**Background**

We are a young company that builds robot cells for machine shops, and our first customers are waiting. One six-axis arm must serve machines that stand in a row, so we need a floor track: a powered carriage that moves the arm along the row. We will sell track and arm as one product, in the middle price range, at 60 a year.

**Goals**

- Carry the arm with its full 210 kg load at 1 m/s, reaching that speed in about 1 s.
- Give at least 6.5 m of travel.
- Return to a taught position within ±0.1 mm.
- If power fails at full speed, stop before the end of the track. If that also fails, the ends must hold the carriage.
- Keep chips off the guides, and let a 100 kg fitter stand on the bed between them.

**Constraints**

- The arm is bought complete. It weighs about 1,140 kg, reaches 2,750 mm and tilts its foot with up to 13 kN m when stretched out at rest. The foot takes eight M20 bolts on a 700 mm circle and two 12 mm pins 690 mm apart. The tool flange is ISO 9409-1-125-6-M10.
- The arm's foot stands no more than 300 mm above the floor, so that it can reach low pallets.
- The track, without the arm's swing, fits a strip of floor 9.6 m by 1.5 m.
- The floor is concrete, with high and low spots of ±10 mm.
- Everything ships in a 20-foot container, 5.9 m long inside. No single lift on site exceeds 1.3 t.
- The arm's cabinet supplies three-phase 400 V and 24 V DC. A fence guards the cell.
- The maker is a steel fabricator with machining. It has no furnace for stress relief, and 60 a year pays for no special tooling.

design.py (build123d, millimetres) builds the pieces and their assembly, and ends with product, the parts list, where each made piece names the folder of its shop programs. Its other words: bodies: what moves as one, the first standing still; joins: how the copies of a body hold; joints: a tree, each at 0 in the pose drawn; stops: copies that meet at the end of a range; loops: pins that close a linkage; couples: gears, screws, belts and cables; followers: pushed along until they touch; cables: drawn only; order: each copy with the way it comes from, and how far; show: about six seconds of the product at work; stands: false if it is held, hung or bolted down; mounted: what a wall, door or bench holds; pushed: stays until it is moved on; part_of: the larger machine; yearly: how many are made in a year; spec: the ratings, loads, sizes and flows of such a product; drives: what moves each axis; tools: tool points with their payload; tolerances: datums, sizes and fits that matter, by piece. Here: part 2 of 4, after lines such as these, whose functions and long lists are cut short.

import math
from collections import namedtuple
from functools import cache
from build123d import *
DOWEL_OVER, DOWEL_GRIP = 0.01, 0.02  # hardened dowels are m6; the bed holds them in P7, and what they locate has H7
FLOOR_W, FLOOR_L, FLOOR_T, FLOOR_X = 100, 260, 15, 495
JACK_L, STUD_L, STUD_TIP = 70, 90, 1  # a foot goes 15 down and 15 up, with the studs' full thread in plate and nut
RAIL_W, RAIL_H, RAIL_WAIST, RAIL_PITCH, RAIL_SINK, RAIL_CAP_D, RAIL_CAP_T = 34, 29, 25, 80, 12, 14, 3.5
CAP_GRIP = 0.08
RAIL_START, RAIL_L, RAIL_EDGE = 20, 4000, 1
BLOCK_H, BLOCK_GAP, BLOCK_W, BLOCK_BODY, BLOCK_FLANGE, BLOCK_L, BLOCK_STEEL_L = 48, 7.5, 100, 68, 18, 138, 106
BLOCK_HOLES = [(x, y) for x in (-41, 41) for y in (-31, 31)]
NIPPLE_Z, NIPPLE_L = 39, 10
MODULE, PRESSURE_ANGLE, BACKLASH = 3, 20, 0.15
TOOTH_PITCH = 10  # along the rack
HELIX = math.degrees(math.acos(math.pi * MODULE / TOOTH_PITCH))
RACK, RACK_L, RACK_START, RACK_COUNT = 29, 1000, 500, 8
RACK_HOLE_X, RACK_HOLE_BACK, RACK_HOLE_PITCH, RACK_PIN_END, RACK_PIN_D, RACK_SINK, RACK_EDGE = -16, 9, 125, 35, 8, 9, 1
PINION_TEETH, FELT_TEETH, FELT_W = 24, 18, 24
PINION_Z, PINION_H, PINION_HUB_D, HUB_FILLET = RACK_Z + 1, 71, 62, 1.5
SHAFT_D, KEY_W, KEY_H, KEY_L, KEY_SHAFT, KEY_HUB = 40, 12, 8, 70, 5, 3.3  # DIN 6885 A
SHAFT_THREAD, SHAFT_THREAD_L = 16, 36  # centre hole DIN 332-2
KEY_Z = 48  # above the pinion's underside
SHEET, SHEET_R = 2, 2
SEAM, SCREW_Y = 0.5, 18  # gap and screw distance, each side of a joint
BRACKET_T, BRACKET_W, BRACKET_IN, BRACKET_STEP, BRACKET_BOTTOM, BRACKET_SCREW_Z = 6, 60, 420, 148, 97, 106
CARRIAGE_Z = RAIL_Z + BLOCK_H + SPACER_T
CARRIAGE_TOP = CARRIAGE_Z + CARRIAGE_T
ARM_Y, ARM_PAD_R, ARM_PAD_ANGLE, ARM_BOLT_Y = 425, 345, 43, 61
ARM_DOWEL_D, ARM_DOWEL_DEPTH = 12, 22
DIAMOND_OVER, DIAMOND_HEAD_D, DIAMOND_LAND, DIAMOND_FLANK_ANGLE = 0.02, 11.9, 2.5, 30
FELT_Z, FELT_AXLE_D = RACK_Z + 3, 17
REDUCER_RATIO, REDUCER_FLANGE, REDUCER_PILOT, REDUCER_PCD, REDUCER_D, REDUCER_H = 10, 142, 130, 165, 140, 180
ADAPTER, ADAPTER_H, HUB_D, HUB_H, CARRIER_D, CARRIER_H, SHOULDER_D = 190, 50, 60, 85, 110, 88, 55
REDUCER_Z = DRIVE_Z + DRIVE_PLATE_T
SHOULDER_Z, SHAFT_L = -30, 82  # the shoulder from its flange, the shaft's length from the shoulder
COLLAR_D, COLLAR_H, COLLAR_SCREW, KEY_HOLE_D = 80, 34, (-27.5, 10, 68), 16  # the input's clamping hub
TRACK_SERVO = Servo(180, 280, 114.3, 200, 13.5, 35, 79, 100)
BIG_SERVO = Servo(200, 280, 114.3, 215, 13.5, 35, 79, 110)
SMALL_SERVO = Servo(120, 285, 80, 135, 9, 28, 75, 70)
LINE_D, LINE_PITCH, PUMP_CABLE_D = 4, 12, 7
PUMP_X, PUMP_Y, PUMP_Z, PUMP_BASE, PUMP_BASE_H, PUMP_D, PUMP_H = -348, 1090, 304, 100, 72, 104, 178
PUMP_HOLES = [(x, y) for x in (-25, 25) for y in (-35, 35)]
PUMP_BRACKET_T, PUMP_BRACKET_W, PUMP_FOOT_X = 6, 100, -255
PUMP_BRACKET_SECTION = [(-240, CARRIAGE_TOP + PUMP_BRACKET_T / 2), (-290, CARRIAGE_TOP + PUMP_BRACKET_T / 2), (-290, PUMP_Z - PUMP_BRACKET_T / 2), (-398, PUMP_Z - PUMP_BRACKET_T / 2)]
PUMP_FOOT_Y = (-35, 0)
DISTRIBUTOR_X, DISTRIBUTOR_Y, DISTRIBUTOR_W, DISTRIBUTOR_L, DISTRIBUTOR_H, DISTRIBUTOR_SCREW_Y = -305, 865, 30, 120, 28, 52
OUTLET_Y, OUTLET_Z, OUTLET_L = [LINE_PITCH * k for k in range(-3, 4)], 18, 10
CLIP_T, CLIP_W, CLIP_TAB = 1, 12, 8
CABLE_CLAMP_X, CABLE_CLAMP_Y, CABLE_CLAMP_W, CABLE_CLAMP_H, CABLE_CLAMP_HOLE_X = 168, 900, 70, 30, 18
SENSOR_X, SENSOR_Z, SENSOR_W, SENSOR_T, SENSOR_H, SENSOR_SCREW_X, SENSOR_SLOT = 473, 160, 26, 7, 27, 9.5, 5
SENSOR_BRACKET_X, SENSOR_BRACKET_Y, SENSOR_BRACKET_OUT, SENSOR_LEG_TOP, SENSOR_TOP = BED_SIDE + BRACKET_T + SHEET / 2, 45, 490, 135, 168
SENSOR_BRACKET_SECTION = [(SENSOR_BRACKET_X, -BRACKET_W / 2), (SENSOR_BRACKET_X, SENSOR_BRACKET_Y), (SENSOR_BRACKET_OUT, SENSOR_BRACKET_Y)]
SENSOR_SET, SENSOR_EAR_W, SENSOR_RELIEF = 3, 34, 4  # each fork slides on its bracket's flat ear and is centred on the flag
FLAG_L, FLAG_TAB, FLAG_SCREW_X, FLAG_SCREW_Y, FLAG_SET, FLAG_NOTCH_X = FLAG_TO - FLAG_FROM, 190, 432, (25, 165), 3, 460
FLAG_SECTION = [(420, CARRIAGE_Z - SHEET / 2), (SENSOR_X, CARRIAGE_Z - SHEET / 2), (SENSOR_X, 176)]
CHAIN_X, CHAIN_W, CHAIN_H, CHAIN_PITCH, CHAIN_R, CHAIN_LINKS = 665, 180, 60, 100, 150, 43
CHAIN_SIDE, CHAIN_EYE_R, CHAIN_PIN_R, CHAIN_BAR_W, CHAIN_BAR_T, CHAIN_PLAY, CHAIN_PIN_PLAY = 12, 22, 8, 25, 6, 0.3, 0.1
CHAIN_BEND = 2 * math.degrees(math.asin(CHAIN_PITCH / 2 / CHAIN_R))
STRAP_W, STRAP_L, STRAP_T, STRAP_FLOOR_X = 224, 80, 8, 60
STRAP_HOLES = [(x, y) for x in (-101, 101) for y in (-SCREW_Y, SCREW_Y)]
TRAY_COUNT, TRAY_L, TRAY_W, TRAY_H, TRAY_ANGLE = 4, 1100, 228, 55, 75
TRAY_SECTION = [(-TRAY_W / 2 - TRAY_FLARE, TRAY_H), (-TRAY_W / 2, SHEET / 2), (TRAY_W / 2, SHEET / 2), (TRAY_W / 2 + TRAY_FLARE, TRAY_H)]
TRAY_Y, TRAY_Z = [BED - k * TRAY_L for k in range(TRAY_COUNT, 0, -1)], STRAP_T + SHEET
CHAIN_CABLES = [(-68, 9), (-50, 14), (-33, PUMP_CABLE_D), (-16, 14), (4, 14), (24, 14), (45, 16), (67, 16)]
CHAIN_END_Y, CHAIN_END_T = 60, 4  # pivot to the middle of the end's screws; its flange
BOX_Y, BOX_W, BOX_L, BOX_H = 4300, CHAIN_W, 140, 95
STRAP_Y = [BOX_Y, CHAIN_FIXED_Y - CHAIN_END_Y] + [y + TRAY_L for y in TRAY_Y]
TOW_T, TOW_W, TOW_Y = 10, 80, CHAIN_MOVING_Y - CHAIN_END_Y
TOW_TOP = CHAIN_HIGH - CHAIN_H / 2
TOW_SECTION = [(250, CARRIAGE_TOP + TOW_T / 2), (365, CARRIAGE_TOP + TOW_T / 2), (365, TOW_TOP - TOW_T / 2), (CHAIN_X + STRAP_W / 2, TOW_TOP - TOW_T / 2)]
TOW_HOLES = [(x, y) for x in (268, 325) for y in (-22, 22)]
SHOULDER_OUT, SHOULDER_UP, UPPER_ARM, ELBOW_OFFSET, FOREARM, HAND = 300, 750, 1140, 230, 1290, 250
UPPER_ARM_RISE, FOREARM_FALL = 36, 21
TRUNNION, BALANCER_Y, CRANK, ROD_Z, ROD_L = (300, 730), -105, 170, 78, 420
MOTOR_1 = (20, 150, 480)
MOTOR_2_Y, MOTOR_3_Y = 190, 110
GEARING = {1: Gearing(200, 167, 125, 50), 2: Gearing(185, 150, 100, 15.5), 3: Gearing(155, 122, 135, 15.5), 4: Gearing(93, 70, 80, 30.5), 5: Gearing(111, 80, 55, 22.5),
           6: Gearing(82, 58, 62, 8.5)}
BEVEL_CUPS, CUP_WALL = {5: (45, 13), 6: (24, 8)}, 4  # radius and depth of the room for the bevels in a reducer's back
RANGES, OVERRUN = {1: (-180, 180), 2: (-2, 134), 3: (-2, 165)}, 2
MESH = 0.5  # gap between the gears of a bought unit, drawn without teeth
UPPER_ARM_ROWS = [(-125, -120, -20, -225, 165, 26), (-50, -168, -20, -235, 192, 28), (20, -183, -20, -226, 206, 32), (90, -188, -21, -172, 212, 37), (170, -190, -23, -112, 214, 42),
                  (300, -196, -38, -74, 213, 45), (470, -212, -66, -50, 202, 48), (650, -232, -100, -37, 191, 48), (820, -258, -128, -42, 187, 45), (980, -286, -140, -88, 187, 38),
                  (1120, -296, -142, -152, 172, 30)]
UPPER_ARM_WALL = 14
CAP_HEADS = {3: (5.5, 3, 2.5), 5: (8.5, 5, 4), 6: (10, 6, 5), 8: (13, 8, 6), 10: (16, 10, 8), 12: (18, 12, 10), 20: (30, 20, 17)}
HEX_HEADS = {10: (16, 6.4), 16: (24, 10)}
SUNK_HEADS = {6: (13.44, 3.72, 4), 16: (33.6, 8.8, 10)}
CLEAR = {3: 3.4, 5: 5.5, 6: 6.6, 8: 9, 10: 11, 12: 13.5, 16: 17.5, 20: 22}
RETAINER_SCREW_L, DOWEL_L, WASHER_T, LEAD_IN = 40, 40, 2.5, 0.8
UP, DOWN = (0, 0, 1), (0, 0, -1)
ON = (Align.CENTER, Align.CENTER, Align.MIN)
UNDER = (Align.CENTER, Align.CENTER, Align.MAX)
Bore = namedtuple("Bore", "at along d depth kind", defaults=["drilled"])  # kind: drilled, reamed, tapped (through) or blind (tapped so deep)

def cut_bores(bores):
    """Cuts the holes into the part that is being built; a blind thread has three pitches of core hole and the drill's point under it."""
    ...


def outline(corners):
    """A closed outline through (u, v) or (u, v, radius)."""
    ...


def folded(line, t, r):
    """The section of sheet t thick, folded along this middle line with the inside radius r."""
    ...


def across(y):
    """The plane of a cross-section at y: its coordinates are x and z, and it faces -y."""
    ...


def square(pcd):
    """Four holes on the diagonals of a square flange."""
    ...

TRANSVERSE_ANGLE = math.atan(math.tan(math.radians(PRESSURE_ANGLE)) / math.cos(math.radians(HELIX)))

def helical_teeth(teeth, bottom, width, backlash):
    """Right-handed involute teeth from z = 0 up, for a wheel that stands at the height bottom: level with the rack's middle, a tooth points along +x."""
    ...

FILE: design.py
PUMP_BRACKET_HOLES = ([Bore((PUMP_X + x, y, PUMP_Z), DOWN, 7, PUMP_BRACKET_T) for x, y in PUMP_HOLES]
                      + [Bore((PUMP_FOOT_X, y, CARRIAGE_TOP), UP, 7, PUMP_BRACKET_T) for y in PUMP_FOOT_Y])


def make_pump_bracket():
    with BuildPart() as part:
        extrude(Plane.XZ * folded(PUMP_BRACKET_SECTION, PUMP_BRACKET_T, PUMP_BRACKET_T), PUMP_BRACKET_W / 2, both=True)
        cut_bores(PUMP_BRACKET_HOLES)
    return part.part


TOW_FOOT_BORES = [Bore((x, y, CARRIAGE_TOP), UP, CLEAR[8], TOW_T) for x, y in TOW_HOLES]
TOW_TAPS = [Bore((CHAIN_X + x, y, TOW_TOP), DOWN, 6, TOW_T, "tapped") for x, y in STRAP_HOLES]
TOW_R = 12


def make_chain_bracket():
    with BuildPart() as part:
        extrude(Plane.XZ * folded(TOW_SECTION, TOW_T, TOW_R), TOW_W / 2, both=True)
        cut_bores(TOW_FOOT_BORES + TOW_TAPS)
    return part.part


FLAG_SLOT = (CLEAR[6] + 2 * FLAG_SET, CLEAR[6])  # centres the flag in the fork


def make_sensor_flag():
    with BuildPart() as part:
        extrude(across(FLAG_L) * folded(FLAG_SECTION, SHEET, SHEET_R), FLAG_L)
        with BuildSketch(Plane.XY.offset(CARRIAGE_Z)):
            with Locations(*[(FLAG_SCREW_X, y) for y in FLAG_SCREW_Y]):
                SlotOverall(*FLAG_SLOT)
            with Locations((FLAG_NOTCH_X, FLAG_TAB)):  # clears the middle block's spacer
                Rectangle(FLAG_L, FLAG_L, align=(Align.MAX, Align.MIN))
        extrude(amount=-SHEET, mode=Mode.SUBTRACT)
    return part.part


SENSOR_BRACKET_HOLES = [Bore((SENSOR_BRACKET_X + SHEET / 2, y, BRACKET_SCREW_Z), (-1, 0, 0), 7, SHEET) for y in (-SCREW_Y, SCREW_Y)]
SENSOR_HOLES = [Bore((SENSOR_X + x, SENSOR_BRACKET_Y + SHEET / 2, SENSOR_Z + 3), (0, -1, 0), CLEAR[3], SHEET) for x in (-SENSOR_SCREW_X, SENSOR_SCREW_X)]
SENSOR_SCREW_SLOT = (CLEAR[3] + 2 * SENSOR_SET, CLEAR[3])
SENSOR_EAR_X, SENSOR_EAR_Z = SENSOR_BRACKET_OUT - SENSOR_EAR_W, SENSOR_LEG_TOP + SENSOR_RELIEF
SENSOR_NECK_X = SENSOR_BRACKET_X + SHEET + SHEET_R  # the relief ends clear of the fold


def make_sensor_bracket():
    with BuildPart() as part:
        extrude(Plane.XY.offset(BRACKET_BOTTOM) * folded(SENSOR_BRACKET_SECTION, SHEET, SHEET_R), SENSOR_LEG_TOP - BRACKET_BOTTOM)
        with BuildSketch(across(SENSOR_BRACKET_Y + SHEET / 2)):
            with Locations((SENSOR_NECK_X, SENSOR_LEG_TOP)):
                Rectangle(SENSOR_BRACKET_OUT - SENSOR_NECK_X, SENSOR_RELIEF, align=Align.MIN)
            with Locations((SENSOR_EAR_X, SENSOR_EAR_Z)):
                Rectangle(SENSOR_EAR_W, SENSOR_TOP - SENSOR_EAR_Z, align=Align.MIN)
            with Locations(*[(x, z) for x, _, z in (b.at for b in SENSOR_HOLES)]):
                SlotOverall(*SENSOR_SCREW_SLOT, mode=Mode.SUBTRACT)
        extrude(amount=SHEET)
        cut_bores(SENSOR_BRACKET_HOLES)
    return part.part


# ---- Chain tray


def tray_holes(start):
    return [(x, s + y - start) for s in STRAP_Y for x, y in STRAP_HOLES if 0 < s + y - start < TRAY_L]


def tray(start):
    with BuildPart() as part:
        extrude(across(TRAY_L - SEAM) * folded(TRAY_SECTION, SHEET, SHEET_R), TRAY_L - 2 * SEAM)
        with Locations(*tray_holes(start)):
            Hole(7 / 2)
    return part.part


def make_first_tray():
    return tray(TRAY_Y[0])


def make_tray():
    return tray(TRAY_Y[1])


STRAP_TAPS = [Bore((x, y, STRAP_T), DOWN, 6, STRAP_T, "tapped") for x, y in STRAP_HOLES]


def make_tray_strap():
    with BuildPart() as part:
        Box(STRAP_W, STRAP_L, STRAP_T, align=ON)
        cut_bores(STRAP_TAPS)
        with Locations((-STRAP_FLOOR_X, 0, STRAP_T), (STRAP_FLOOR_X, 0, STRAP_T)):
            CounterSinkHole(CLEAR[6] / 2, SUNK_HEADS[6][0] / 2, counter_sink_angle=90)
    return part.part


# ---- Bought: fasteners


@cache
def hexagon(flats):
    with BuildSketch() as sketch:
        RegularPolygon(flats / 2, 6, major_radius=False)
    return sketch.sketch


@cache
def make_cap_screw(d, length):
    head, height, key = CAP_HEADS[d]
    with BuildPart() as part:
        Cylinder(head / 2, height, align=ON)
        chamfer(part.edges().sort_by(Axis.Z)[-1], d / 12)
        Cylinder(d / 2, length, align=UNDER)
        extrude(Plane.XY.offset(height) * hexagon(key), -0.55 * height, mode=Mode.SUBTRACT)
    return part.part


@cache
def make_button_screw(length):  # ISO 7380 M6
    with BuildPart() as part:
        with BuildSketch(Plane.XZ):
            with BuildLine():
                Polyline((2.4, 3.3), (0, 3.3), (0, -length), (3, -length), (3, 0), (5.25, 0), (5.25, 0.5))
                RadiusArc((5.25, 0.5), (2.4, 3.3), -5.6)
            make_face()
        revolve(axis=Axis.Z)
        extrude(Plane.XY.offset(3.3) * hexagon(4), -2.1, mode=Mode.SUBTRACT)
    return part.part


def make_countersunk_screw(d, length):
    head, height, key = SUNK_HEADS[d]
    with BuildPart() as part:
        Cone(d / 2, head / 2, height, align=UNDER)
        Cylinder(d / 2, length, align=UNDER)
        extrude(hexagon(key), -0.55 * height, mode=Mode.SUBTRACT)
    return part.part


def make_hex_screw(d, length):  # ISO 4017, threaded to the head
    flats, height = HEX_HEADS[d]
    with BuildPart() as part:
        extrude(hexagon(flats), height)
        Cylinder(d / 2, length, align=UNDER)
    return part.part


def make_nut(d, flats, height):
    with BuildPart() as part:
        extrude(hexagon(flats), height)
        Hole(d / 2)
    return part.part


def make_washer(bore, outside, thickness):
    with BuildPart() as part:
        Cylinder(outside / 2, thickness, align=ON)
        Hole(bore / 2)
    return part.part


def make_dowel(d, length):
    with BuildPart() as part:
        Cylinder(d / 2, length, align=ON)
        chamfer(part.edges().filter_by(GeomType.CIRCLE), LEAD_IN)
    return part.part


def make_pull_dowel(d, length):  # ISO 8735; the core hole of its pulling thread is at the top
    with BuildPart() as part:
        add(make_dowel(d + DOWEL_OVER, length))
        cut_bores([Bore((0, 0, length), DOWN, d / 2, 1.2 * d)])
    return part.part


def make_diamond_pin():
    """The head stands on z = 0, with its two lands on the y axis."""
    height, slope = DOWEL_L - ARM_DOWEL_DEPTH, math.tan(math.radians(DIAMOND_FLANK_ANGLE))
    waist = (DIAMOND_LAND + slope * math.sqrt(DIAMOND_HEAD_D ** 2 - DIAMOND_LAND ** 2)) / 2
    with BuildPart() as part:
        Cylinder(DIAMOND_HEAD_D / 2, height, align=ON)
        chamfer(part.edges().sort_by(Axis.Z)[-1], LEAD_IN)
        with BuildSketch():
            Polygon((waist, 0), (0, waist / slope), (-waist, 0), (0, -waist / slope), align=None)
        extrude(amount=height, mode=Mode.INTERSECT)
        Cylinder((ARM_DOWEL_D + DIAMOND_OVER) / 2, ARM_DOWEL_DEPTH, align=UNDER)
        chamfer(part.edges().sort_by(Axis.Z)[0], LEAD_IN)
    return part.part


def make_stud():
    with BuildPart() as part:
        Cylinder(12 / 2, STUD_L, align=UNDER)
    return part.part


def make_anchor():  # M12 wedge anchor with its washer and nut, drawn down to the floor
    with BuildPart() as part:
        Cylinder(12, 2.5, align=ON)
        extrude(Plane.XY.offset(2.5) * hexagon(18), 11)
        with Locations((0, 0, 38)):
            Cylinder(6, FLOOR_T + 38, align=UNDER)
    return part.part


def make_floor_screw():  # drawn down to the floor
    return make_countersunk_screw(6, STRAP_T)


def make_key():
    with BuildPart() as part:
        with BuildSketch():
            SlotOverall(KEY_L, KEY_W)
        extrude(amount=KEY_H)
    return part.part


# ---- Bought: guides, rack, drive


def rail_section(play=0.0):
    w, n, h = RAIL_W / 2 + play, RAIL_WAIST / 2 + play, RAIL_H
    half = [(w - RAIL_EDGE, -play), (w, RAIL_EDGE - play), (w, 0.45 * h), (n, 0.58 * h), (n, 0.68 * h), (w, 0.8 * h), (w, 0.95 * h + play), (w - 0.05 * h, h + play)]
    return outline(half + [(-x, z) for x, z in half[::-1]])


def make_rail(length):
    with BuildPart() as part:
        extrude(across(length) * rail_section(), length)
        with Locations((0, length / 2, RAIL_H)), GridLocations(0, RAIL_PITCH, 1, length // RAIL_PITCH):
            CounterBoreHole(CLEAR[8] / 2, RAIL_CAP_D / 2, RAIL_SINK, RAIL_H)
    return part.part


def make_rail_cap():
    with BuildPart() as part:
        Cylinder((RAIL_CAP_D + CAP_GRIP) / 2, RAIL_CAP_T, align=UNDER)
    return part.part


def make_runner_block():
    with BuildPart() as part:
        with Locations((0, 0, BLOCK_H)):
            Box(BLOCK_BODY, BLOCK_STEEL_L, BLOCK_H - BLOCK_GAP, align=UNDER)
            Box(BLOCK_W, BLOCK_STEEL_L, BLOCK_FLANGE, align=UNDER)
        chamfer(part.edges().filter_by(Axis.Y).group_by(Axis.Z)[-1], LEAD_IN)
        with Locations((0, 0, BLOCK_GAP)):  # end caps with their seals
            Box(BLOCK_BODY - 2, BLOCK_L, BLOCK_H - BLOCK_GAP - 2, align=ON)
        with Locations(Plane((0, BLOCK_L / 2, NIPPLE_Z), z_dir=(0, 1, 0))):
            Cylinder(4, NIPPLE_L, align=ON)
        extrude(Plane.XZ * rail_section(0.05), BLOCK_L, both=True, mode=Mode.SUBTRACT)
        cut_bores([Bore((x, y, BLOCK_H), DOWN, 10, BLOCK_FLANGE) for x, y in BLOCK_HOLES])
    return part.part


def make_rack():
    pitch_x, slope, lean = MODULE - RACK, math.tan(TRANSVERSE_ANGLE), RACK * math.tan(math.radians(HELIX))
    tip, root = TOOTH_PITCH / 4 + MODULE * slope, TOOTH_PITCH / 4 - 1.25 * MODULE * slope
    gap = [(-RACK, -tip), (pitch_x + 1.25 * MODULE, -root), (pitch_x + 1.25 * MODULE, root), (-RACK, tip)]
    teeth = [(x, k * TOOTH_PITCH + y - lean / 2) for k in range(-1, RACK_L // TOOTH_PITCH + 2) for x, y in gap]
    with BuildPart() as part:
        with BuildSketch():
            Polygon((0, teeth[-1][1]), *teeth[::-1], (0, teeth[0][1]), align=None)
        extrude(amount=math.hypot(RACK, lean), dir=(0, lean, RACK))
        Box(3 * RACK, RACK_L, RACK, align=(Align.CENTER, Align.MIN, Align.MIN), mode=Mode.INTERSECT)
        chamfer(part.edges().filter_by(Axis.Y).group_by(Axis.X)[-1], RACK_EDGE)
        with Locations((-RACK_HOLE_BACK, RACK_L / 2, RACK)):
            with GridLocations(0, RACK_HOLE_PITCH, 1, RACK_L // RACK_HOLE_PITCH):
                CounterBoreHole(CLEAR[8] / 2, 14 / 2, RACK_SINK, RACK)
            with GridLocations(0, RACK_L - 2 * RACK_PIN_END, 1, 2):
                Hole(RACK_PIN_D / 2, RACK)  # sold under size, and reamed with the seat once the rack is set
    return part.part


def make_felt_pinion():
    with BuildPart() as part:
        add(helical_teeth(FELT_TEETH, FELT_Z, FELT_W, 2 * BACKLASH))
        Hole(FELT_AXLE_D / 2 + 0.05)
    return part.part


FELT_STUD_L = 22


def make_felt_axle():
    top = CARRIAGE_TOP - FELT_Z
    with BuildPart() as part:
        revolve(Plane.XZ * outline([(0, -2), (12, -2), (12, -0.2), (FELT_AXLE_D / 2, -0.2), (FELT_AXLE_D / 2, FELT_W + 0.2), (12, FELT_W + 0.2), (12, top), (5, top),
                                    (5, top + FELT_STUD_L), (0, top + FELT_STUD_L)]), Axis.Z)
    return part.part


def make_reducer_housing():
    with BuildPart() as part:
        with BuildSketch():
            RectangleRounded(REDUCER_FLANGE, REDUCER_FLANGE, 10)
        extrude(amount=18)
        Cylinder(REDUCER_D / 2, REDUCER_H - ADAPTER_H, align=ON)
        Cylinder(REDUCER_PILOT / 2 - 0.02, 15, align=UNDER)
        with BuildSketch(Plane.XY.offset(REDUCER_H)) as adapter:
            Rectangle(ADAPTER, ADAPTER)
            chamfer(adapter.vertices(), 12)
        extrude(amount=-ADAPTER_H)
        Hole(SHOULDER_D / 2 + 0.05)
        with Locations((0, 0, 4.9)):
            Cylinder(CARRIER_D / 2 + 0.05, CARRIER_H - 4.8, align=ON, mode=Mode.SUBTRACT)
        with Locations((0, 0, REDUCER_H)):
            Cylinder(HUB_D / 2 + 0.05, REDUCER_H - CARRIER_H, align=UNDER, mode=Mode.SUBTRACT)
            Cylinder(COLLAR_D / 2 + 3, REDUCER_H - CARRIER_H - HUB_H + COLLAR_H, align=UNDER, mode=Mode.SUBTRACT)
            Cylinder(TRACK_SERVO.pilot / 2 + 0.02, 5, align=UNDER, mode=Mode.SUBTRACT)
        cut_bores([Bore((COLLAR_SCREW[0], 0, CARRIER_H + MESH + COLLAR_SCREW[2]), (0, 1, 0), KEY_HOLE_D, ADAPTER)])  # way in for the key
        cut_bores([Bore((x, y, 0), UP, 10, 18) for x, y in square(REDUCER_PCD)] + [Bore((x, y, REDUCER_H), DOWN, 12, 26) for x, y in square(TRACK_SERVO.pcd)])
    return part.part


def make_blanking_plug():
    with BuildPart() as part:
        Cylinder(KEY_HOLE_D / 2 + 2, 1.5, align=ON)
        Cylinder((KEY_HOLE_D + CAP_GRIP) / 2, 8, align=UNDER)
    return part.part


def make_reducer_output():
    end = SHOULDER_Z - SHAFT_L
    with BuildPart() as part:
        revolve(Plane.XZ * outline([(0, end), (SHAFT_D / 2 - 1, end), (SHAFT_D / 2, end + 1), (SHAFT_D / 2, SHOULDER_Z), (SHOULDER_D / 2, SHOULDER_Z), (SHOULDER_D / 2, 5),
                                    (CARRIER_D / 2, 5), (CARRIER_D / 2, CARRIER_H), (0, CARRIER_H)]), Axis.Z)
        with BuildSketch(Plane.YZ.offset(SHAFT_D / 2 - KEY_SHAFT)):
            with Locations((0, PINION_Z + KEY_Z - REDUCER_Z)):
                SlotOverall(KEY_L, KEY_W, rotation=90)
        extrude(amount=KEY_H, mode=Mode.SUBTRACT)
        cut_bores([Bore((0, 0, end), UP, SHAFT_THREAD, SHAFT_THREAD_L)])
    return part.part


def make_reducer_input():
    with BuildPart() as part:
        Cylinder(HUB_D / 2, HUB_H, align=ON)
        with Locations((0, 0, HUB_H)):
            Cylinder(COLLAR_D / 2, COLLAR_H, align=UNDER)
            Box(COLLAR_D, 2, COLLAR_H + 10, align=(Align.MAX, Align.CENTER, Align.MAX), mode=Mode.SUBTRACT)
        x, y, z = COLLAR_SCREW
        cut_bores([Bore((x, y, z), (0, 1, 0), 14, 40), Bore((x, y, z), (0, -1, 0), CLEAR[8], y), Bore((x, 0, z), (0, -1, 0), 8, 40)])
        with Locations((0, 0, 9)):
            Cylinder(TRACK_SERVO.shaft / 2, HUB_H, align=ON, mode=Mode.SUBTRACT)
            Box(TRACK_SERVO.shaft / 2 + KEY_HUB, 10, HUB_H, align=(Align.MIN, Align.CENTER, Align.MIN), mode=Mode.SUBTRACT)
    return part.part


def servo_plugs(size):
    """Place, direction and radius of the power and the encoder plug: on a small servo's end, else on the +x side."""
    if size == SMALL_SERVO:
        return ((-16, 0, size.length + 20), UP, 13), ((18, 0, size.length + 20), UP, 9)
    return ((size.frame / 2 + 30, 0, size.length - 95), (1, 0, 0), 18), ((size.frame / 2 + 10, 0, size.length - 28), (1, 0, 0), 12)


@cache
def make_servo(size):
    """Stator with flange, brake, encoder cap and sockets; the flange's face lies on z = 0."""
    body = size.length - 55
    with BuildPart() as part:
        with BuildSketch():
            RectangleRounded(size.frame, size.frame, size.frame / 14)
            with Locations(*square(size.pcd)):
                Circle(size.hole / 2, mode=Mode.SUBTRACT)
        extrude(amount=20)
        with BuildSketch(Plane.XY.offset(20)) as stack:
            Rectangle(size.frame - 2, size.frame - 2)
            chamfer(stack.vertices(), 0.3 * size.frame)
        extrude(amount=body - 20)
        with BuildSketch(Plane.XY.offset(body - 60)) as brake:
            Rectangle(size.frame, size.frame)
            chamfer(brake.vertices(), 0.3 * size.frame)
        extrude(amount=60)
        Cylinder(0.36 * size.frame, size.length, align=ON)
        fillet(part.edges().sort_by(Axis.Z)[-1], 8)
        Cylinder(size.pilot / 2, 3.2, align=UNDER)
        for at, way, r in servo_plugs(size):
            with Locations(Plane(at, z_dir=way)):
                Cylinder(r, 50, align=UNDER)
        with Locations((0, 0, 29.5)):
            Cylinder(size.rotor / 2 + 0.8, body - 99, align=ON, mode=Mode.SUBTRACT)
        with Locations((0, 0, -4)):
            Cylinder(size.shaft / 2 + 0.05, body + 5, align=ON, mode=Mode.SUBTRACT)
    return part.part


@cache
def make_servo_rotor(size, keyed=False):
    body = size.length - 55
    with BuildPart() as part:
        with Locations((0, 0, -size.shaft_l)):
            Cylinder(size.shaft / 2, size.shaft_l + body, align=ON)
        with Locations((0, 0, 30)):
            Cylinder(size.rotor / 2, body - 100, align=ON)
        if keyed:
            with Locations((0, 0, 8 - size.shaft_l)):
                Box(size.shaft / 2 + 3, 10, 60, align=(Align.MIN, Align.CENTER, Align.MIN))
    return part.part


# ---- Bought: lubrication, sensors, chain

PUMP_OUTLET, PUMP_SOCKET = (30, -PUMP_BASE / 2 - 14, 20), (-20, -PUMP_BASE / 2 - 14, 45)


def make_pump():
    with BuildPart() as part:
        with BuildSketch():
            RectangleRounded(PUMP_BASE - 24, PUMP_BASE, 8)
        extrude(amount=PUMP_BASE_H - 8)
        with BuildSketch(Plane.XY.offset(PUMP_BASE_H)):
            RectangleRounded(PUMP_D + 4, PUMP_D + 4, 10)
        extrude(amount=-8)
        with Locations(Plane(PUMP_OUTLET, z_dir=(0, 1, 0)), Plane(PUMP_SOCKET, z_dir=(0, 1, 0))):
            Cylinder(7, 20, align=ON)
        cut_bores([Bore((x, y, 0), UP, 6, 14) for x, y in PUMP_HOLES])
    return part.part


def make_grease_reservoir():
    r = PUMP_D / 2
    with BuildPart() as part:
        revolve(Plane.XZ * outline([(r - 3, 0), (r, 0), (r, 100), (r + 1, 100), (r + 1, 106), (r, 106), (r, PUMP_H - 22), (r + 2, PUMP_H - 22), (r + 2, PUMP_H, 4), (0, PUMP_H),
                                    (0, PUMP_H - 4), (r - 3, PUMP_H - 4)]), Axis.Z)
    return part.part


def make_distributor():
    with BuildPart() as part:
        Box(DISTRIBUTOR_W, DISTRIBUTOR_L, DISTRIBUTOR_H, align=ON)
        with Locations(*[Plane((DISTRIBUTOR_W / 2, y, OUTLET_Z), z_dir=(1, 0, 0)) for y in OUTLET_Y], Plane.XY.offset(DISTRIBUTOR_H)):
            Cylinder(4.5, OUTLET_L, align=ON)
        with Locations((0, -DISTRIBUTOR_SCREW_Y), (0, DISTRIBUTOR_SCREW_Y)):
            Hole(CLEAR[6] / 2)
    return part.part


def make_fork_sensor():
    with BuildPart() as part:
        with BuildSketch(Plane.XZ):
            Rectangle(SENSOR_W, 7, align=(Align.CENTER, Align.MIN))
            with Locations((0, -6)):
                Rectangle(13, SENSOR_H + 6, align=(Align.CENTER, Align.MIN))
            with Locations((0, SENSOR_H)):
                Rectangle(SENSOR_SLOT, 14, align=(Align.CENTER, Align.MAX), mode=Mode.SUBTRACT)
            with Locations((-SENSOR_SCREW_X, 3), (SENSOR_SCREW_X, 3)):
                Circle(CLEAR[3] / 2, mode=Mode.SUBTRACT)
        extrude(amount=-SENSOR_T)
    return part.part


def chain_link(inner, closed=False):
    """A link from the pivot at y = 0 to the next. It bends toward +z only: the side plates' ends butt when it is straight and at the bend radius."""
    h, p, w, gap = CHAIN_H / 2, CHAIN_PITCH, CHAIN_W / 2, 0.02
    lean = h * math.tan(math.radians(CHAIN_BEND / 2)) + gap
    pivots = (p,) if closed else (0, p)
    with BuildPart() as part:
        with BuildSketch(Plane.YZ.offset(w)):
            Polygon((gap, -h), (p - gap, -h), (p - gap, 0), (p - lean, h), (lean, h), (gap, 0), align=None)
            with Locations(*[(y, 0) for y in pivots]):
                Circle(CHAIN_EYE_R)
        extrude(amount=-CHAIN_SIDE)
        lap = w - (CHAIN_SIDE + CHAIN_PLAY) / 2 if inner else w - CHAIN_SIDE
        with Locations(*[Plane((lap, y, 0), z_dir=(1, 0, 0)) for y in pivots]):
            Cylinder(CHAIN_EYE_R + CHAIN_PLAY, (CHAIN_SIDE + CHAIN_PLAY) / 2, align=ON, mode=Mode.SUBTRACT)
            if inner:
                Cylinder(CHAIN_PIN_R, CHAIN_SIDE / 2, align=ON)
            else:
                Cylinder(CHAIN_PIN_R + CHAIN_PIN_PLAY, CHAIN_SIDE, align=ON, mode=Mode.SUBTRACT)
        mirror(about=Plane.YZ)
        with Locations(*[(0, y, s * (h - CHAIN_BAR_T / 2)) for y in (p / 4, 3 * p / 4) for s in (-1, 1)]):
            Box(CHAIN_W - 2 * CHAIN_SIDE, CHAIN_BAR_W - 4, CHAIN_BAR_T)
    return part.part


def make_outer_link():
    return chain_link(False)


def make_inner_link():
    return chain_link(True)


def chain_end(way):
    """An end link with a flange on its outer (-1) or inner (1) side, and the bar that grips the cables."""
    with BuildPart() as part:
        add(chain_link(True, closed=True))
        with Locations((0, CHAIN_PITCH - CHAIN_END_Y, way * (CHAIN_H - CHAIN_END_T) / 2)):
            Box(STRAP_W - 8, 54, CHAIN_END_T)
            with Locations(*STRAP_HOLES):
                Hole(CLEAR[6] / 2)
        with BuildSketch(across(CHAIN_PITCH / 4)):
            Rectangle(CHAIN_W - 2 * CHAIN_SIDE, CHAIN_H - 2 * CHAIN_BAR_T)
            for x, d in CHAIN_CABLES:
                with Locations((-way * x, 0)):
                    Circle(d / 2, mode=Mode.SUBTRACT)
        extrude(amount=CHAIN_BAR_T, both=True)
    return part.part


def make_fixed_chain_end():
    return chain_end(-1)


def make_moving_chain_end():
    return chain_end(1)


GLAND_L, SIDE_GLAND_Y, SIDE_GLAND_Z = 22, (-50, 54, 35), 75  # near sensor, far sensor, earth


def make_connector_box():
    with BuildPart() as part:
        with BuildSketch():
            RectangleRounded(BOX_W, BOX_L, 8)
        extrude(amount=BOX_H)
        fillet(part.edges().group_by(Axis.Z)[-1], 4)
        with Locations((0, 0, CHAIN_END_T)):
            Box(BOX_W - 16, BOX_L - 16, BOX_H - 8, align=ON, mode=Mode.SUBTRACT)
        Box(STRAP_W - 8, 54, CHAIN_END_T, align=ON)
        with Locations(*STRAP_HOLES):
            Hole(CLEAR[6] / 2)
        with Locations(Plane((0, BOX_L / 2, CHAIN_H / 2), x_dir=(1, 0, 0), z_dir=(0, 1, 0))):  # entry frame with a grommet for each cable
            Box(BOX_W - 16, 40, GLAND_L - 4, align=ON)
            for x, d in CHAIN_CABLES:
                with Locations((x, 0)):
                    Cylinder(d / 2 + 2, GLAND_L, align=ON)
        with Locations(*[Plane((-BOX_W / 2, y, SIDE_GLAND_Z), z_dir=(-1, 0, 0)) for y in SIDE_GLAND_Y]):
            Cylinder(7, GLAND_L / 2, align=ON)
        with Locations((-45, -BOX_L / 2, 45), (45, -BOX_L / 2, 45)):  # the cabinet's two heavy-duty plugs go here
            Box(72, 28, 45, align=(Align.CENTER, Align.MAX, Align.CENTER))
    return part.part


def make_line_clip(d, lines=1):
    """A one-sided clip; its lines run along y, LINE_PITCH apart."""
    top, far = d + CLIP_T / 2, CLIP_TAB + d + CLIP_T + (lines - 1) * LINE_PITCH
    with BuildPart() as part:
        extrude(Plane.XZ * folded([(1 - CLIP_TAB, CLIP_T / 2), (CLIP_TAB, CLIP_T / 2), (CLIP_TAB, top), (far, top), (far, CLIP_T)], CLIP_T, CLIP_T), CLIP_W / 2, both=True)
        Hole(CLEAR[6] / 2)
    return part.part


def make_cable_clamp():
    with BuildPart() as part:
        Box(CABLE_CLAMP_W, CABLE_CLAMP_H, CABLE_CLAMP_H, align=ON)
        Hole(CLEAR[6] / 2)
        cut_bores([Bore((s * CABLE_CLAMP_HOLE_X, -CABLE_CLAMP_H / 2, CABLE_CLAMP_H / 2), (0, 1, 0), d, CABLE_CLAMP_H) for s, (_, d) in zip((1, -1), CHAIN_CABLES)])
    return part.part


RING_T, BARREL_R, BARREL_END = 1.5, 4, 28


def make_earth_lug():  # DIN 46234 8-10
    with BuildPart() as part:
        Cylinder(8, RING_T, align=ON)
        Box(BARREL_END, BARREL_R, RING_T, align=(Align.MIN, Align.CENTER, Align.MIN))
        with Locations(Plane((BARREL_END, 0, BARREL_R + RING_T / 2), z_dir=(1, 0, 0))):
            Cylinder(BARREL_R, BARREL_END / 2, align=UNDER)
        Hole(8.4 / 2)
    return part.part


# ---- Bought: the arm. Base and turret stand on the mounting face; each further link lies about its own joint.


def slab(sketch, y0, y1, edge=0):
    """A side outline (x, z) from y0 to y1, with its edges rounded."""
    with BuildPart() as part:
        extrude(across(y1) * sketch, y1 - y0, dir=(0, -1, 0))
        if edge:
            ends = part.edges().group_by(Axis.Y)
            fillet(ends[0] + ends[-1], edge)
    return part.part


def plan(sketch, z0, z1, edge=0):
    """A plan outline (x, y) from z0 to z1, with its upper edge rounded."""
    with BuildPart() as part:
        extrude(Plane.XY.offset(z0) * sketch, z1 - z0, dir=UP)
        if edge:
            fillet(part.edges().group_by(Axis.Z)[-1], edge)
    return part.part


def disc(u, v, r):
    with BuildSketch() as sketch, Locations((u, v)):
        Circle(r)
    return sketch.sketch


def patch(u0, u1, v0, v1, r):
    return outline([(u0, v0, r), (u1, v0, r), (u1, v1, r), (u0, v1, r)])


def polar(r, angle):
    return r * math.cos(math.radians(angle)), r * math.sin(math.radians(angle))

def sector(r0, r1, a0, a1):
    """A piece of a ring about the origin, between two angles."""
    with BuildSketch() as sketch:
        with BuildLine():
            for r in (r0, r1):
                CenterArc((0, 0), r, a0, a1 - a0)
            for a in (a0, a1):
                Line(polar(r0, a), polar(r1, a))
        make_face()
    return sketch.sketch


def turned(profile, plane=Plane.XY):
    """A profile of (radius, height) or (radius, height, fillet) turned about the plane's normal."""
    with BuildPart() as part:
        revolve(Plane.XZ * outline(profile), Axis.Z)
    return plane * part.part


def circle(r, count, first=0.0, step=None):
    step = step or 360 / count
    return [polar(r, first + k * step) for k in range(count)]


def bolt_heads(plane, points, d):
    """Adds socket heads that stand on the plane."""
    with Locations(plane), Locations(*points):
        add(bolt_head(d))


@cache
def bolt_head(d):
    with BuildPart() as part:
        Cylinder(0.75 * d, d, align=ON)
        extrude(Plane.XY.offset(d) * hexagon(0.8 * d), -d / 2, mode=Mode.SUBTRACT)
    return part.part


def zero_mark(plane):
    """Adds the plate that an axis is zeroed by, sunk 4 into what carries it."""
    add(plane * plan(patch(-17, 17, -7, 7, 6), -4, 2))
    bolt_heads(plane.offset(2), [(-11, 0), (11, 0)], 4)


def make_screwed_cover(width, height, corner=6, more=()):
    with BuildPart() as part:
        add(plan(patch(-width / 2, width / 2, -height / 2, height / 2, corner), 0, 4, 1))
        x, y = width / 2 - 6 - corner / 2, height / 2 - 6 - corner / 2
        bolt_heads(Plane.XY.offset(4), [(-x, -y), (x, -y), (x, y), (-x, y), *more], 6)
    return part.part


ARM_PADS = [Rot(0, 0, a) * Pos(ARM_PAD_R, 0, 0) for a in (ARM_PAD_ANGLE, 180 - ARM_PAD_ANGLE, 180 + ARM_PAD_ANGLE, -ARM_PAD_ANGLE)]
ARM_BOLTS = [(pad * Pos(0, y, 0)).position for pad in ARM_PADS for y in (-ARM_BOLT_Y, ARM_BOLT_Y)]
FOOT_R, FOOT_HALF, FOOT_T, DRUM_R, DRUM_H, BASE_BOX_H, BASE_BOX_X, BASE_BOX_Y = 400, 335, 30, 238, 255, 178, (350, 478), 270
DRUM = [(0, FOOT_T - 5), (300, FOOT_T - 5), (300, FOOT_T + 4), (250, 90, 70), (DRUM_R, 200, 200), (DRUM_R, DRUM_H), (0, DRUM_H)]
STOP_HOUSING = [(-175, -150), (-175, -268, 25), (-70, -320), (70, -320), (175, -268, 25), (175, -150)]
STOP_FACE_Y, BUFFER_Z, BUFFER_R, BUFFER_ANGLE, BUFFER_D, BUFFER_L, BUFFER_EDGE = -337, 150, 274, 26, 34, 66, 8
# The first axis's stop pin slides in an arc, so that the turret's finger can take it past 180 degrees either way into a buffer
PIN_R, PIN_HALF, PIN_TOP, SHOE_R, SHOE_HALF, APRON_R, APRON_HALF, PIN_PLAY = (254, 290), 6, 250, (250, 298), 7, (244, 312), 16, 0.5
PIN_TRAVEL = BUFFER_ANGLE - math.degrees(math.atan2(BUFFER_L / 2, BUFFER_R - BUFFER_D / 2 + BUFFER_EDGE)) - SHOE_HALF
FOOT_HOLES = [(-21, 23, 20), (-27, -15, 10)]  # from each pad's middle, and diameter: for eye bolts and jacking screws


def make_arm_base():
    x0, x1 = BASE_BOX_X
    with BuildPart() as part:
        with BuildSketch() as foot:
            Circle(FOOT_R)
            Rectangle(2 * FOOT_R, 2 * FOOT_HALF, mode=Mode.INTERSECT)
            add(patch(200, x1, -BASE_BOX_Y - 6, BASE_BOX_Y + 6, 10))
            Polygon((-410, -150), (-345, -105), (-345, 105), (-410, 150), align=None, mode=Mode.SUBTRACT)
        extrude(amount=FOOT_T)
        chamfer(part.edges().group_by(Axis.Z)[-1], 4)
        add(turned(DRUM))
        add(plan(outline(STOP_HOUSING), FOOT_T - 5, BASE_BOX_H, 5))
        add(plan(patch(-72, 72, STOP_FACE_Y, -220, 6), 5, BASE_BOX_H + 4, 3))
        add(plan(patch(150, x0 + 20, -150, 150, 10), FOOT_T - 5, BASE_BOX_H - 3, 10))
        add(plan(patch(x0, x1 - 2, -BASE_BOX_Y, BASE_BOX_Y, 10), FOOT_T - 5, BASE_BOX_H, 8))
        add(plan(disc(310, -110, 20), BASE_BOX_H - 10, BASE_BOX_H + 6, 2))  # grease port
        for side in (-1, 1):  # troughs for the stop's buffers
            add(plan(outline([(side * x, y, 6) for x, y in [(78, -232), (78, -298), (162, -260), (162, -186)]]), BUFFER_Z, BASE_BOX_H + 1), mode=Mode.SUBTRACT)
        for (r0, r1), half, top in ((SHOE_R, SHOE_HALF, BASE_BOX_H), (PIN_R, PIN_HALF, BASE_BOX_H + 4)):  # the stop pin's track
            add(plan(sector(r0 - PIN_PLAY, r1 + PIN_PLAY, -91 - PIN_TRAVEL - half, -89 + PIN_TRAVEL + half), BUFFER_Z, top), mode=Mode.SUBTRACT)
        add(plan(patch(x0 + 22, x1 - 16, -160, 160, 6), BASE_BOX_H - 1, BASE_BOX_H + 2))  # lid of the connector box
        bolt_heads(Plane.XY.offset(BASE_BOX_H + 2), [(x, y) for x in (x0 + 31, x1 - 25) for y in (-150, 0, 150)], 5)
        Cylinder(180, DRUM_H, align=ON, mode=Mode.SUBTRACT)
        add(plan(disc(0, 0, GEARING[1].case), 200, DRUM_H), mode=Mode.SUBTRACT)
        add(plan(patch(100, x1 - 16, -130, 130, 10), 20, BASE_BOX_H - 20), mode=Mode.SUBTRACT)
        add(plan(patch(x0 + 16, x1 - 18, 16 - BASE_BOX_Y, BASE_BOX_Y - 16, 10), 20, BASE_BOX_H - 18), mode=Mode.SUBTRACT)
        add(plan(patch(x1 - 30, x1 + 10, -120, 120, 4), 50, 150), mode=Mode.SUBTRACT)
        cut_bores([Bore(tuple(p), UP, CLEAR[20], FOOT_T) for p in ARM_BOLTS] + [Bore(tuple(pad.position), UP, ARM_DOWEL_D, FOOT_T) for pad in ARM_PADS]
                  + [Bore(tuple((pad * Pos(x, side * y, 0)).position), UP, d, FOOT_T) for pad, side in zip(ARM_PADS, (1, -1, 1, -1)) for x, y, d in FOOT_HOLES])
    return part.part


def make_stop_pin():
    with BuildPart() as part:
        for radii, half, z0, z1, edge in ((SHOE_R, SHOE_HALF, BUFFER_Z, BASE_BOX_H - PIN_PLAY, 0), (PIN_R, PIN_HALF, BUFFER_Z, PIN_TOP, 5), (APRON_R, APRON_HALF, BASE_BOX_H + 4 + PIN_PLAY, BASE_BOX_H + 8, 0)):
            add(plan(sector(*radii, -90 - half, -90 + half), z0, z1, edge))
        bolt_heads(Plane.XY.offset(BASE_BOX_H + 8), [(-42, -260), (-42, -285)], 6)
    return part.part


ARM_PLUG_Y, ARM_GLAND_Y, ARM_PLUG_Z, ARM_PLUG_L = (60, -60), (88, 60, 32, -38, -82), 100, 70


def make_connector_plate():
    with BuildPart() as part:
        add(make_screwed_cover(300, 130))
        with Locations(*[(y, 0) for y in ARM_PLUG_Y]):
            Box(95, 45, ARM_PLUG_L - 20, align=ON)
        with Locations(*[(y, 0) for y in ARM_GLAND_Y]):
            Cylinder(13, ARM_PLUG_L, align=ON)
    return part.part


def make_stop_buffer():
    with BuildPart() as part:
        Cylinder(BUFFER_D / 2, BUFFER_L)
        fillet(part.edges().filter_by(GeomType.CIRCLE), BUFFER_EDGE)
    return part.part


NOSE_5, FLANGE_6 = (100, 16), (91, 28, 42, 78)  # radius and length of what enters the hand's ring; radius, from, to, and the radius of the spigot behind it


def make_gear_case(axis):
    """A cycloidal reducer's case with the outer races of its main bearings; the output side lies on z = 0."""
    g = GEARING[axis]
    with BuildPart() as part:
        if axis == 5:
            add(turned([(0, 0), (NOSE_5[0], 0), (NOSE_5[0], -NOSE_5[1]), (g.case, -NOSE_5[1]), (g.case, -g.length), (0, -g.length)]))
        elif axis == 6:  # the hand's lower barrel
            r, z0, z1, spigot = FLANGE_6
            add(turned([(0, 0), (g.case - 2, 0), (g.case - 2, -10), (g.case, -10), (g.case, -z0), (r, -z0), (r, -z1), (spigot, -z1), (spigot, -g.length), (0, -g.length)]))
            bolt_heads(Plane.XY.offset(-z0), circle(HAND_R, 8, 22.5), 7)
        else:
            Cylinder(g.case, g.length, align=UNDER)
        if axis == 1:
            with Locations((0, 0, -70)):
                Cylinder(DRUM_R - 3, 30, align=ON)
            bolt_heads(Plane.XY.offset(-40), circle(g.case + 19, 16), 14)
        Hole(g.carrier + 0.05)
        with Locations((0, 0, -g.length / 2)):
            Cylinder(g.carrier + 8.05, g.length / 2 + 0.1, mode=Mode.SUBTRACT)
        if axis in BEVEL_CUPS:  # back cover, which carries the input
            (r, depth), bore, back, t = BEVEL_CUPS[axis], g.bore - 0.45, -g.length, CUP_WALL
            add(turned([(bore, back + depth), (r, back + depth), (r, back), (g.carrier + 1, back), (g.carrier + 1, back + t), (r + t, back + t), (r + t, back + depth + t), (bore, back + depth + t)]))
    return part.part


def make_gear_carrier(axis, proud):
    """Its output carrier with the cycloid discs, which stands proud of the case."""
    g = GEARING[axis]
    with BuildPart() as part:
        with Locations((0, 0, proud)):
            Cylinder(g.carrier, g.length + proud, align=UNDER)
        with Locations((0, 0, -g.length / 2)):
            Cylinder(g.carrier + 8, g.length / 2)
        Hole(g.bore)
        if axis == 1:
            with Locations((*MOTOR_1[:2], -25)):
                Cylinder(16.5, 40, align=ON, mode=Mode.SUBTRACT)
        if axis in BEVEL_CUPS:
            (r, depth), room = BEVEL_CUPS[axis], CUP_WALL + 0.5
            with Locations((0, 0, -g.length)):
                Cylinder(g.carrier + 1, room, align=ON, mode=Mode.SUBTRACT)
                Cylinder(r + room, depth + room, align=ON, mode=Mode.SUBTRACT)
    return part.part


def make_input_gear():
    return turned([(0, -175), (15, -175), (15, -84), (25, -84), (25, -5), (BIG_SERVO.shaft / 2, -5), (BIG_SERVO.shaft / 2, -BIG_SERVO.shaft_l), (0, -BIG_SERVO.shaft_l)])


TURRET_Z, TURRET_TOP, EAR_Y, FAR_EAR_Y = 335, 395, (-235, -205), (0, 35)
TURRET_FLOOR = [(-315, -120, 30), (-215, -235, 40), (310, -235, 8), (310, 120, 40), (170, 250, 40), (-200, 250, 40), (-315, 170, 30)]
TOWER = [(-305, 380), (-330, 405, 60), (-445, 575), (-300, 750), (-90, 750), (-90, 380)]
TOWER_R, HORN = 215, [(-470, 700), (-552, 690, 8), (-540, 625, 25), (-440, 570), (-400, 640)]
EAR = [(-10, 380), (32, 425, 60), (255, 812, 65), (375, 812, 60), (385, 700, 60), (322, 590, 200), (308, 380)]
FAR_WALL = [(-150, 380), (-150, 860), (20, 835, 100), (375, 812, 60), (385, 700, 60), (322, 590, 200), (308, 380)]
TRUNNION_R, CLAMP_Y, CABLE_HOLE = 30, -211, (150, 428)
FINGER = [(-60, 360), (-60, 310, 20), (-22, 290, 15), (-18, 262), (-18, 222, 6), (18, 222, 6), (18, 262), (22, 290, 15), (60, 310, 20), (60, 360)]
# Axis 2's stops. Forward, the near buffer meets a lug on the turret's floor and the far one the horn; backward, the far one meets a boss on the far wall
NEAR_BUFFER, NEAR_BUFFER_Y, FAR_BUFFER_R, FAR_BUFFER_ANGLES, FAR_BUFFER_Y = (-138, -80, 215, 282), (-90, -30), (222, 256), (8, 21.5), (-15, 34)
FORWARD_STOP = Pos(-SHOULDER_OUT, SHOULDER_UP) * Rot(0, 0, UPPER_ARM_RISE + RANGES[2][1] + OVERRUN)
BACK_STOP_ANGLE = UPPER_ARM_RISE + FAR_BUFFER_ANGLES[0] + RANGES[2][0] - OVERRUN


def make_turret():
    shoulder = (-SHOULDER_OUT, SHOULDER_UP)
    with BuildPart() as part:
        add(plan(outline(TURRET_FLOOR), TURRET_Z, TURRET_TOP, 8))
        for side in (-1, 1):  # pads for the transport forks
            add(plan(outline([(side * x, y) for x, y in [(50, -225), (85, -276), (160, -276), (215, -225)]]), TURRET_Z + 3, TURRET_TOP + 5, 3))
        add(slab(outline(FINGER), 243, 290))
        add(slab(FORWARD_STOP * patch(NEAR_BUFFER[0] - 40, NEAR_BUFFER[0], NEAR_BUFFER[2] + 10, 350, 4), *NEAR_BUFFER_Y))
        add(slab(Pos(*shoulder) * sector(TOWER_R - 35, FAR_BUFFER_R[1], BACK_STOP_ANGLE - 22, BACK_STOP_ANGLE), FAR_EAR_Y[0] + 2, FAR_EAR_Y[1]))
        add(slab(disc(*shoulder, TOWER_R), 0, MOTOR_2_Y - 10, 16))
        add(slab(patch(-SHOULDER_OUT - 110, -SHOULDER_OUT + 110, SHOULDER_UP - 110, SHOULDER_UP + 110, 25), 150, MOTOR_2_Y))
        add(slab(outline(TOWER), 4, MOTOR_2_Y - 16, 12))
        add(slab(outline(HORN), 20, 110, 5))
        add(slab(disc(-498, 651, 14), 17, 25, 2))
        add(slab(outline(EAR), *EAR_Y, 7))
        add(slab(outline(FAR_WALL), FAR_EAR_Y[0] + 2, FAR_EAR_Y[1], 7))
        add(slab(patch(258, 345, 780, 822, 4), EAR_Y[0] + 2, EAR_Y[1] - 2))
        add(slab(outline([(180, 380), (215, 560), (245, 560), (280, 380)]), 30, 110, 8))  # rib behind the far ear
        add(slab(patch(-135, -62, 380, 450, 8), CLAMP_Y, CLAMP_Y + 22))  # seat of the loom's clamp
        add(plan(patch(MOTOR_1[0] - 102, MOTOR_1[0] + 102, MOTOR_1[1] - 99, MOTOR_1[1] + 99, 20), TURRET_TOP - 10, MOTOR_1[2]))
        add(slab(patch(-80, 60, TURRET_TOP, 700, 30), -5, 45), mode=Mode.SUBTRACT)
        add(slab(outline([(-290, 410, 15), (-385, 545, 15), (-115, 545, 15), (-115, 410, 15)]), 28, 150), mode=Mode.SUBTRACT)
        add(slab(patch(-305, -230, 430, 500, 26), -5, 40), mode=Mode.SUBTRACT)
        add(slab(patch(-215, -160, 420, 480, 14), 140, 200), mode=Mode.SUBTRACT)
        for r, y1 in ((GEARING[2].case, GEARING[2].length), (45, MOTOR_2_Y)):
            add(slab(disc(*shoulder, r), -1, y1), mode=Mode.SUBTRACT)
        add(slab(disc(*shoulder, BIG_SERVO.pilot / 2), MOTOR_2_Y - 5, MOTOR_2_Y), mode=Mode.SUBTRACT)
        cut_bores([Bore((0, 0, TURRET_Z), UP, 2 * GEARING[1].bore, TURRET_TOP - TURRET_Z), Bore(MOTOR_1, DOWN, 56, 150), Bore(MOTOR_1, DOWN, BIG_SERVO.pilot, 5),
                   Bore((TRUNNION[0], -250, TRUNNION[1]), (0, 1, 0), 2 * TRUNNION_R + 0.1, 290), Bore((195, -240, 585), (0, 1, 0), 20, 25),
                   Bore((CABLE_HOLE[0], -5, CABLE_HOLE[1]), (0, 1, 0), 60, 45)]
                  + [Bore((x, s * 280, 370), (0, -s, 0), 22, 45) for x in (-122, 122) for s in (-1, 1)] + [Bore((x, -240, 585), (0, 1, 0), 6, 20) for x in (170, 220)])
        bolt_heads(Plane.XY.offset(TURRET_TOP), circle(135, 10, 195, 17), 16)
    return part.part


def make_rating_plate():
    with BuildPart() as part:
        add(plan(patch(-46, 46, -26, 26, 3), 0, 1))
        with Locations((0, 0, 1)), GridLocations(84, 44, 2, 2):
            Cylinder(2, 1, align=ON)
    return part.part


def make_trunnion_cap():
    with BuildPart() as part:
        add(turned([(0, 0), (58, 0), (58, 6, 2), (24, 6), (24, 3), (20, 3), (20, 9), (0, 9)]))
        bolt_heads(Plane.XY.offset(6), circle(49, 6, 30), 5)
        bolt_heads(Plane.XY.offset(9), circle(12, 4, 45), 6)
    return part.part


def make_loom_clamp(length, rise):
    """A sheet bracket on z = 0 with the box that grips the loom, which runs along x."""
    with BuildPart() as part:
        add(plan(patch(-length, 45, -34, 34, 6), 0, rise))
        with Locations((0, 0, rise)):
            Box(80, 56, 52, align=ON)
            with Locations((0, 0, 26)):
                Cylinder(20.5, 80, rotation=(0, 90, 0), mode=Mode.SUBTRACT)
        bolt_heads(Plane.XY.offset(rise), [(12 - length, y) for y in (-26, 26)], 6)
    return part.part


CAN_FRONT, CAN_REAR, CAN_FRONT_R, CAN_REAR_R, PISTON_R = -295, 160, 95, 80, 62


def make_balancer():
    """Two spring cans one above the other; x points away from the crank pin."""
    with BuildPart() as part:
        for side in (-1, 1):
            with BuildPart(mode=Mode.PRIVATE) as can:
                loft([Plane.YZ.offset(CAN_FRONT) * disc(0, side * 83, CAN_FRONT_R), Plane.YZ.offset(CAN_REAR) * disc(0, side * 70, CAN_REAR_R)])
                fillet(can.edges().sort_by(Axis.X)[0], 38)
            add(can.part)
        with BuildSketch(Plane.YZ.offset(CAN_REAR)):
            RectangleRounded(2 * CAN_REAR_R + 14, 2 * 70 + 2 * CAN_REAR_R + 14, 55)
        extrude(amount=22)
        add(slab(patch(-60, 60, -75, 75, 30), -CAN_FRONT_R + 1, CAN_FRONT_R - 1, 6))
        add(slab(disc(0, 0, TRUNNION_R), EAR_Y[0] - BALANCER_Y + 1, FAR_EAR_Y[1] - BALANCER_Y - 1))
        for z in (-ROD_Z, ROD_Z):
            add(slab(patch(108, 152, z - 22, z + 22, 8), -CAN_REAR_R - 8, CAN_REAR_R + 8, 3))
            add(slab(disc(130, z, 14), -CAN_REAR_R - 12, CAN_REAR_R + 12, 1))  # plugs
            add(turned([(0, -18), (26, -18, 3), (26, -8), (34, -8, 3), (34, 10), (0, 10)], Plane((CAN_FRONT, 0, z), z_dir=(1, 0, 0))))
        add(slab(patch(-225, -190, -18, 18, 8), -CAN_FRONT_R + 18, CAN_FRONT_R - 18, 5))
        add(slab(disc(62, -146, 17), -72, 72, 4))
        add(slab(patch(105, CAN_REAR + 2, 135, 160, 5), -32, 32, 3))
        bolt_heads(Plane.YZ.offset(CAN_REAR + 22), [(y, z) for y in (-62, 62) for z in (-115, -40, 40, 115)], 12)
        cut_bores([Bore((CAN_FRONT + a, 0, z), (1, 0, 0), d, depth) for z in (-ROD_Z, ROD_Z) for a, d, depth in ((-20, 30.1, 50), (25, 2 * PISTON_R + 1, CAN_REAR - CAN_FRONT - 30))])
    return part.part


CRANK_PIN_R, YOKE_HALF = 25, 35


def make_balancer_yoke():
    with BuildPart() as part:
        add(slab(outline([(-48, -42, 35), (20, -50), (35, -98, 6), (60, -98, 6), (60, 98, 6), (35, 98, 6), (20, 50), (-48, 42, 35)]), -YOKE_HALF, YOKE_HALF))
        add(slab(disc(0, 0, CRANK_PIN_R + 0.05), -YOKE_HALF, YOKE_HALF), mode=Mode.SUBTRACT)
    return part.part


def make_balancer_rod():
    return turned([(0, 0), (15, 0), (15, ROD_L - 20), (PISTON_R, ROD_L - 20), (PISTON_R, ROD_L), (0, ROD_L)])


HUB_Y, HUB_R, CHEEK_Y, ELBOW_DISC_Y, ELBOW_DISC_R = (-65, -5), 205, -186, (-180, -135), 163
CHEEK_EDGE = [(-200, 55), (-80, 50, 40), (-58, -15, 50), (-54, -218, 46), (25, -218), (25, -300), (-200, -300)]
YOKE_ROOM = [(-260, -10), (-60, -55), (70, -55), (400, -185), (400, -400), (-260, -400)]
ELBOW_LUGS = [[(50, 140), (135, 225, 18), (175, 200, 18), (140, 60)], [(140, 75), (225, 62, 6), (228, 2, 6), (150, -35)], [(0, 150), (8, 205, 5), (50, 198, 5), (45, 145)]]  # for lifting and transport
# Axis 3's stops: two fingers of the elbow housing meet either side of a buffer on the upper arm's far side
ELBOW_BUFFER_R, ELBOW_BUFFER_ANGLES, ELBOW_BUFFER_Y, ELBOW_FINGER = (175, 220), (177, 199), (-126, -72), 22
WINDOW = (185, 400, 25, 130, 45)
HATCH = Plane((675, -239, 40), x_dir=(170, -26, 0), z_dir=(-26, -170, 0))
WINDOW_CLAMP_Y = -196


def upper_arm_loft(rows, wall=0):
    with BuildPart() as part:
        loft([Plane.YZ.offset(x) * patch(y0 + wall, y1 - wall, z0 + wall, z1 - wall, r - wall) for x, y0, y1, z0, z1, r in rows])
    return part.part


def make_upper_arm():
    with BuildPart() as part:
        add(upper_arm_loft(UPPER_ARM_ROWS))
        add(slab(disc(UPPER_ARM + 60, 10, 175), -320, ELBOW_DISC_Y[0] + 1), mode=Mode.SUBTRACT)
        add(slab(outline([(-200, 0), (-200, 125), (-50, 165, 120), (95, 178, 25), (110, 68, 25), (-20, 55, 40), (-56, 0)]), -220, HUB_Y[0] + 1), mode=Mode.SUBTRACT)
        add(slab(outline(CHEEK_EDGE), -220, 0), mode=Mode.SUBTRACT)
        add(slab(disc(0, 0, 62), CHEEK_Y - 6, HUB_Y[0] + 5))
        add(slab(outline(YOKE_ROOM), BALANCER_Y - YOKE_HALF - 2, BALANCER_Y + YOKE_HALF + 2), mode=Mode.SUBTRACT)
        add(slab(disc(0, 0, HUB_R), *HUB_Y, 8))
        add(slab(disc(0, -CRANK, CRANK_PIN_R), CHEEK_Y, HUB_Y[0] + 5))
        add(slab(disc(0, -CRANK, 42), CHEEK_Y - 12, CHEEK_Y + 22, 3))
        add(slab(patch(-140, -78, 140, NEAR_BUFFER[2], 10), -92, -28, 4))  # seats of the buffers
        add(slab(sector(*FAR_BUFFER_R, *FAR_BUFFER_ANGLES), -40, FAR_BUFFER_Y[0]))
        add(slab(Pos(UPPER_ARM, 0) * sector(*ELBOW_BUFFER_R, *ELBOW_BUFFER_ANGLES), -150, ELBOW_BUFFER_Y[0]))
        bolt_heads(across(-92), [(-130, 202), (-88, 202)], 7)
        bolt_heads(across(CHEEK_Y), [(72, 44)], 13)  # grease plugs
        bolt_heads(across(ELBOW_DISC_Y[0]), [(UPPER_ARM + 55, -28)], 13)
        add(slab(disc(UPPER_ARM, 0, ELBOW_DISC_R), *ELBOW_DISC_Y, 6))
        for lug in ELBOW_LUGS:
            add(slab(outline([(UPPER_ARM + c[0], *c[1:]) for c in lug]), ELBOW_DISC_Y[0] + 4, ELBOW_DISC_Y[1] - 7))
        extrude(HATCH * patch(-74, 74, -44, 44, 22), -14)
        add(slab(patch(270, 365, -32, -6, 10), -204, -180))  # pad for a user's bracket
        add(slab(patch(140, 182, 46, 118, 6), WINDOW_CLAMP_Y, -180))  # seat of the loom's clamp
        add(upper_arm_loft(UPPER_ARM_ROWS[4:], UPPER_ARM_WALL), mode=Mode.SUBTRACT)
        add(slab(patch(*WINDOW), -230, -120), mode=Mode.SUBTRACT)
        for window in ((340, 410, 60, 130, 25), (262, 325, -25, 65, 25)):
            add(slab(patch(*window), -120, -20), mode=Mode.SUBTRACT)
        add(plan(patch(90, 170, -137, -113, 11), 185, 230), mode=Mode.SUBTRACT)
        add(slab(outline([(24, -116, 24), (104, -116, 32), (152, 24, 30), (76, 30, 16), (68, -30, 60)]), -200, HUB_Y[0]), mode=Mode.SUBTRACT)
        cut_bores([Bore((0, -200, 0), (0, 1, 0), 90, 130)] + [Bore((x, y, z), (0, 1, 0), d, 12) for y, d, points in (
            (-204, 8, [(x, -19) for x in (283, 318, 352)]), (CHEEK_Y - 6, 6, circle(54, 4, 10)), (HUB_Y[0], 12, [polar(135, 62), polar(135, 238)]), (HUB_Y[0], 6, [polar(188, 161), polar(188, 232)]),
            (ELBOW_DISC_Y[0] + 4, 16, [(UPPER_ARM + 195, 28)])) for x, z in points] + [Bore((x, -110, z), (0, -1, 0), 9, 22) for x in (762, 795) for z in (20, 82)])
        bolt_heads(across(HUB_Y[0]), circle(135, 6, 73, 9.5) + circle(135, 7, 170, 9.5) + circle(100, 2, 88, 16) + circle(100, 2, 190, 16) + circle(105, 3, -22, 13), 12)
        bolt_heads(across(ELBOW_DISC_Y[0]), [(UPPER_ARM + x, z) for first in (-40, 45, -105) for x, z in circle(90, 4, first, 14)], 12)
    return part.part


def make_shoulder_buffer():
    return slab(patch(*NEAR_BUFFER, 8), *NEAR_BUFFER_Y, 5)


def make_far_shoulder_buffer():
    return slab(sector(*FAR_BUFFER_R, *FAR_BUFFER_ANGLES), *FAR_BUFFER_Y)


def make_elbow_buffer():
    return slab(sector(*ELBOW_BUFFER_R, *ELBOW_BUFFER_ANGLES), *ELBOW_BUFFER_Y)


ALONG_FOREARM = Plane((0, 0, ELBOW_OFFSET), x_dir=(0, 1, 0), z_dir=(1, 0, 0))
ELBOW_Y, ELBOW_R, GEARBOX_X, TUBE_X = -130, 167, (-255, -130), (-285, -945)
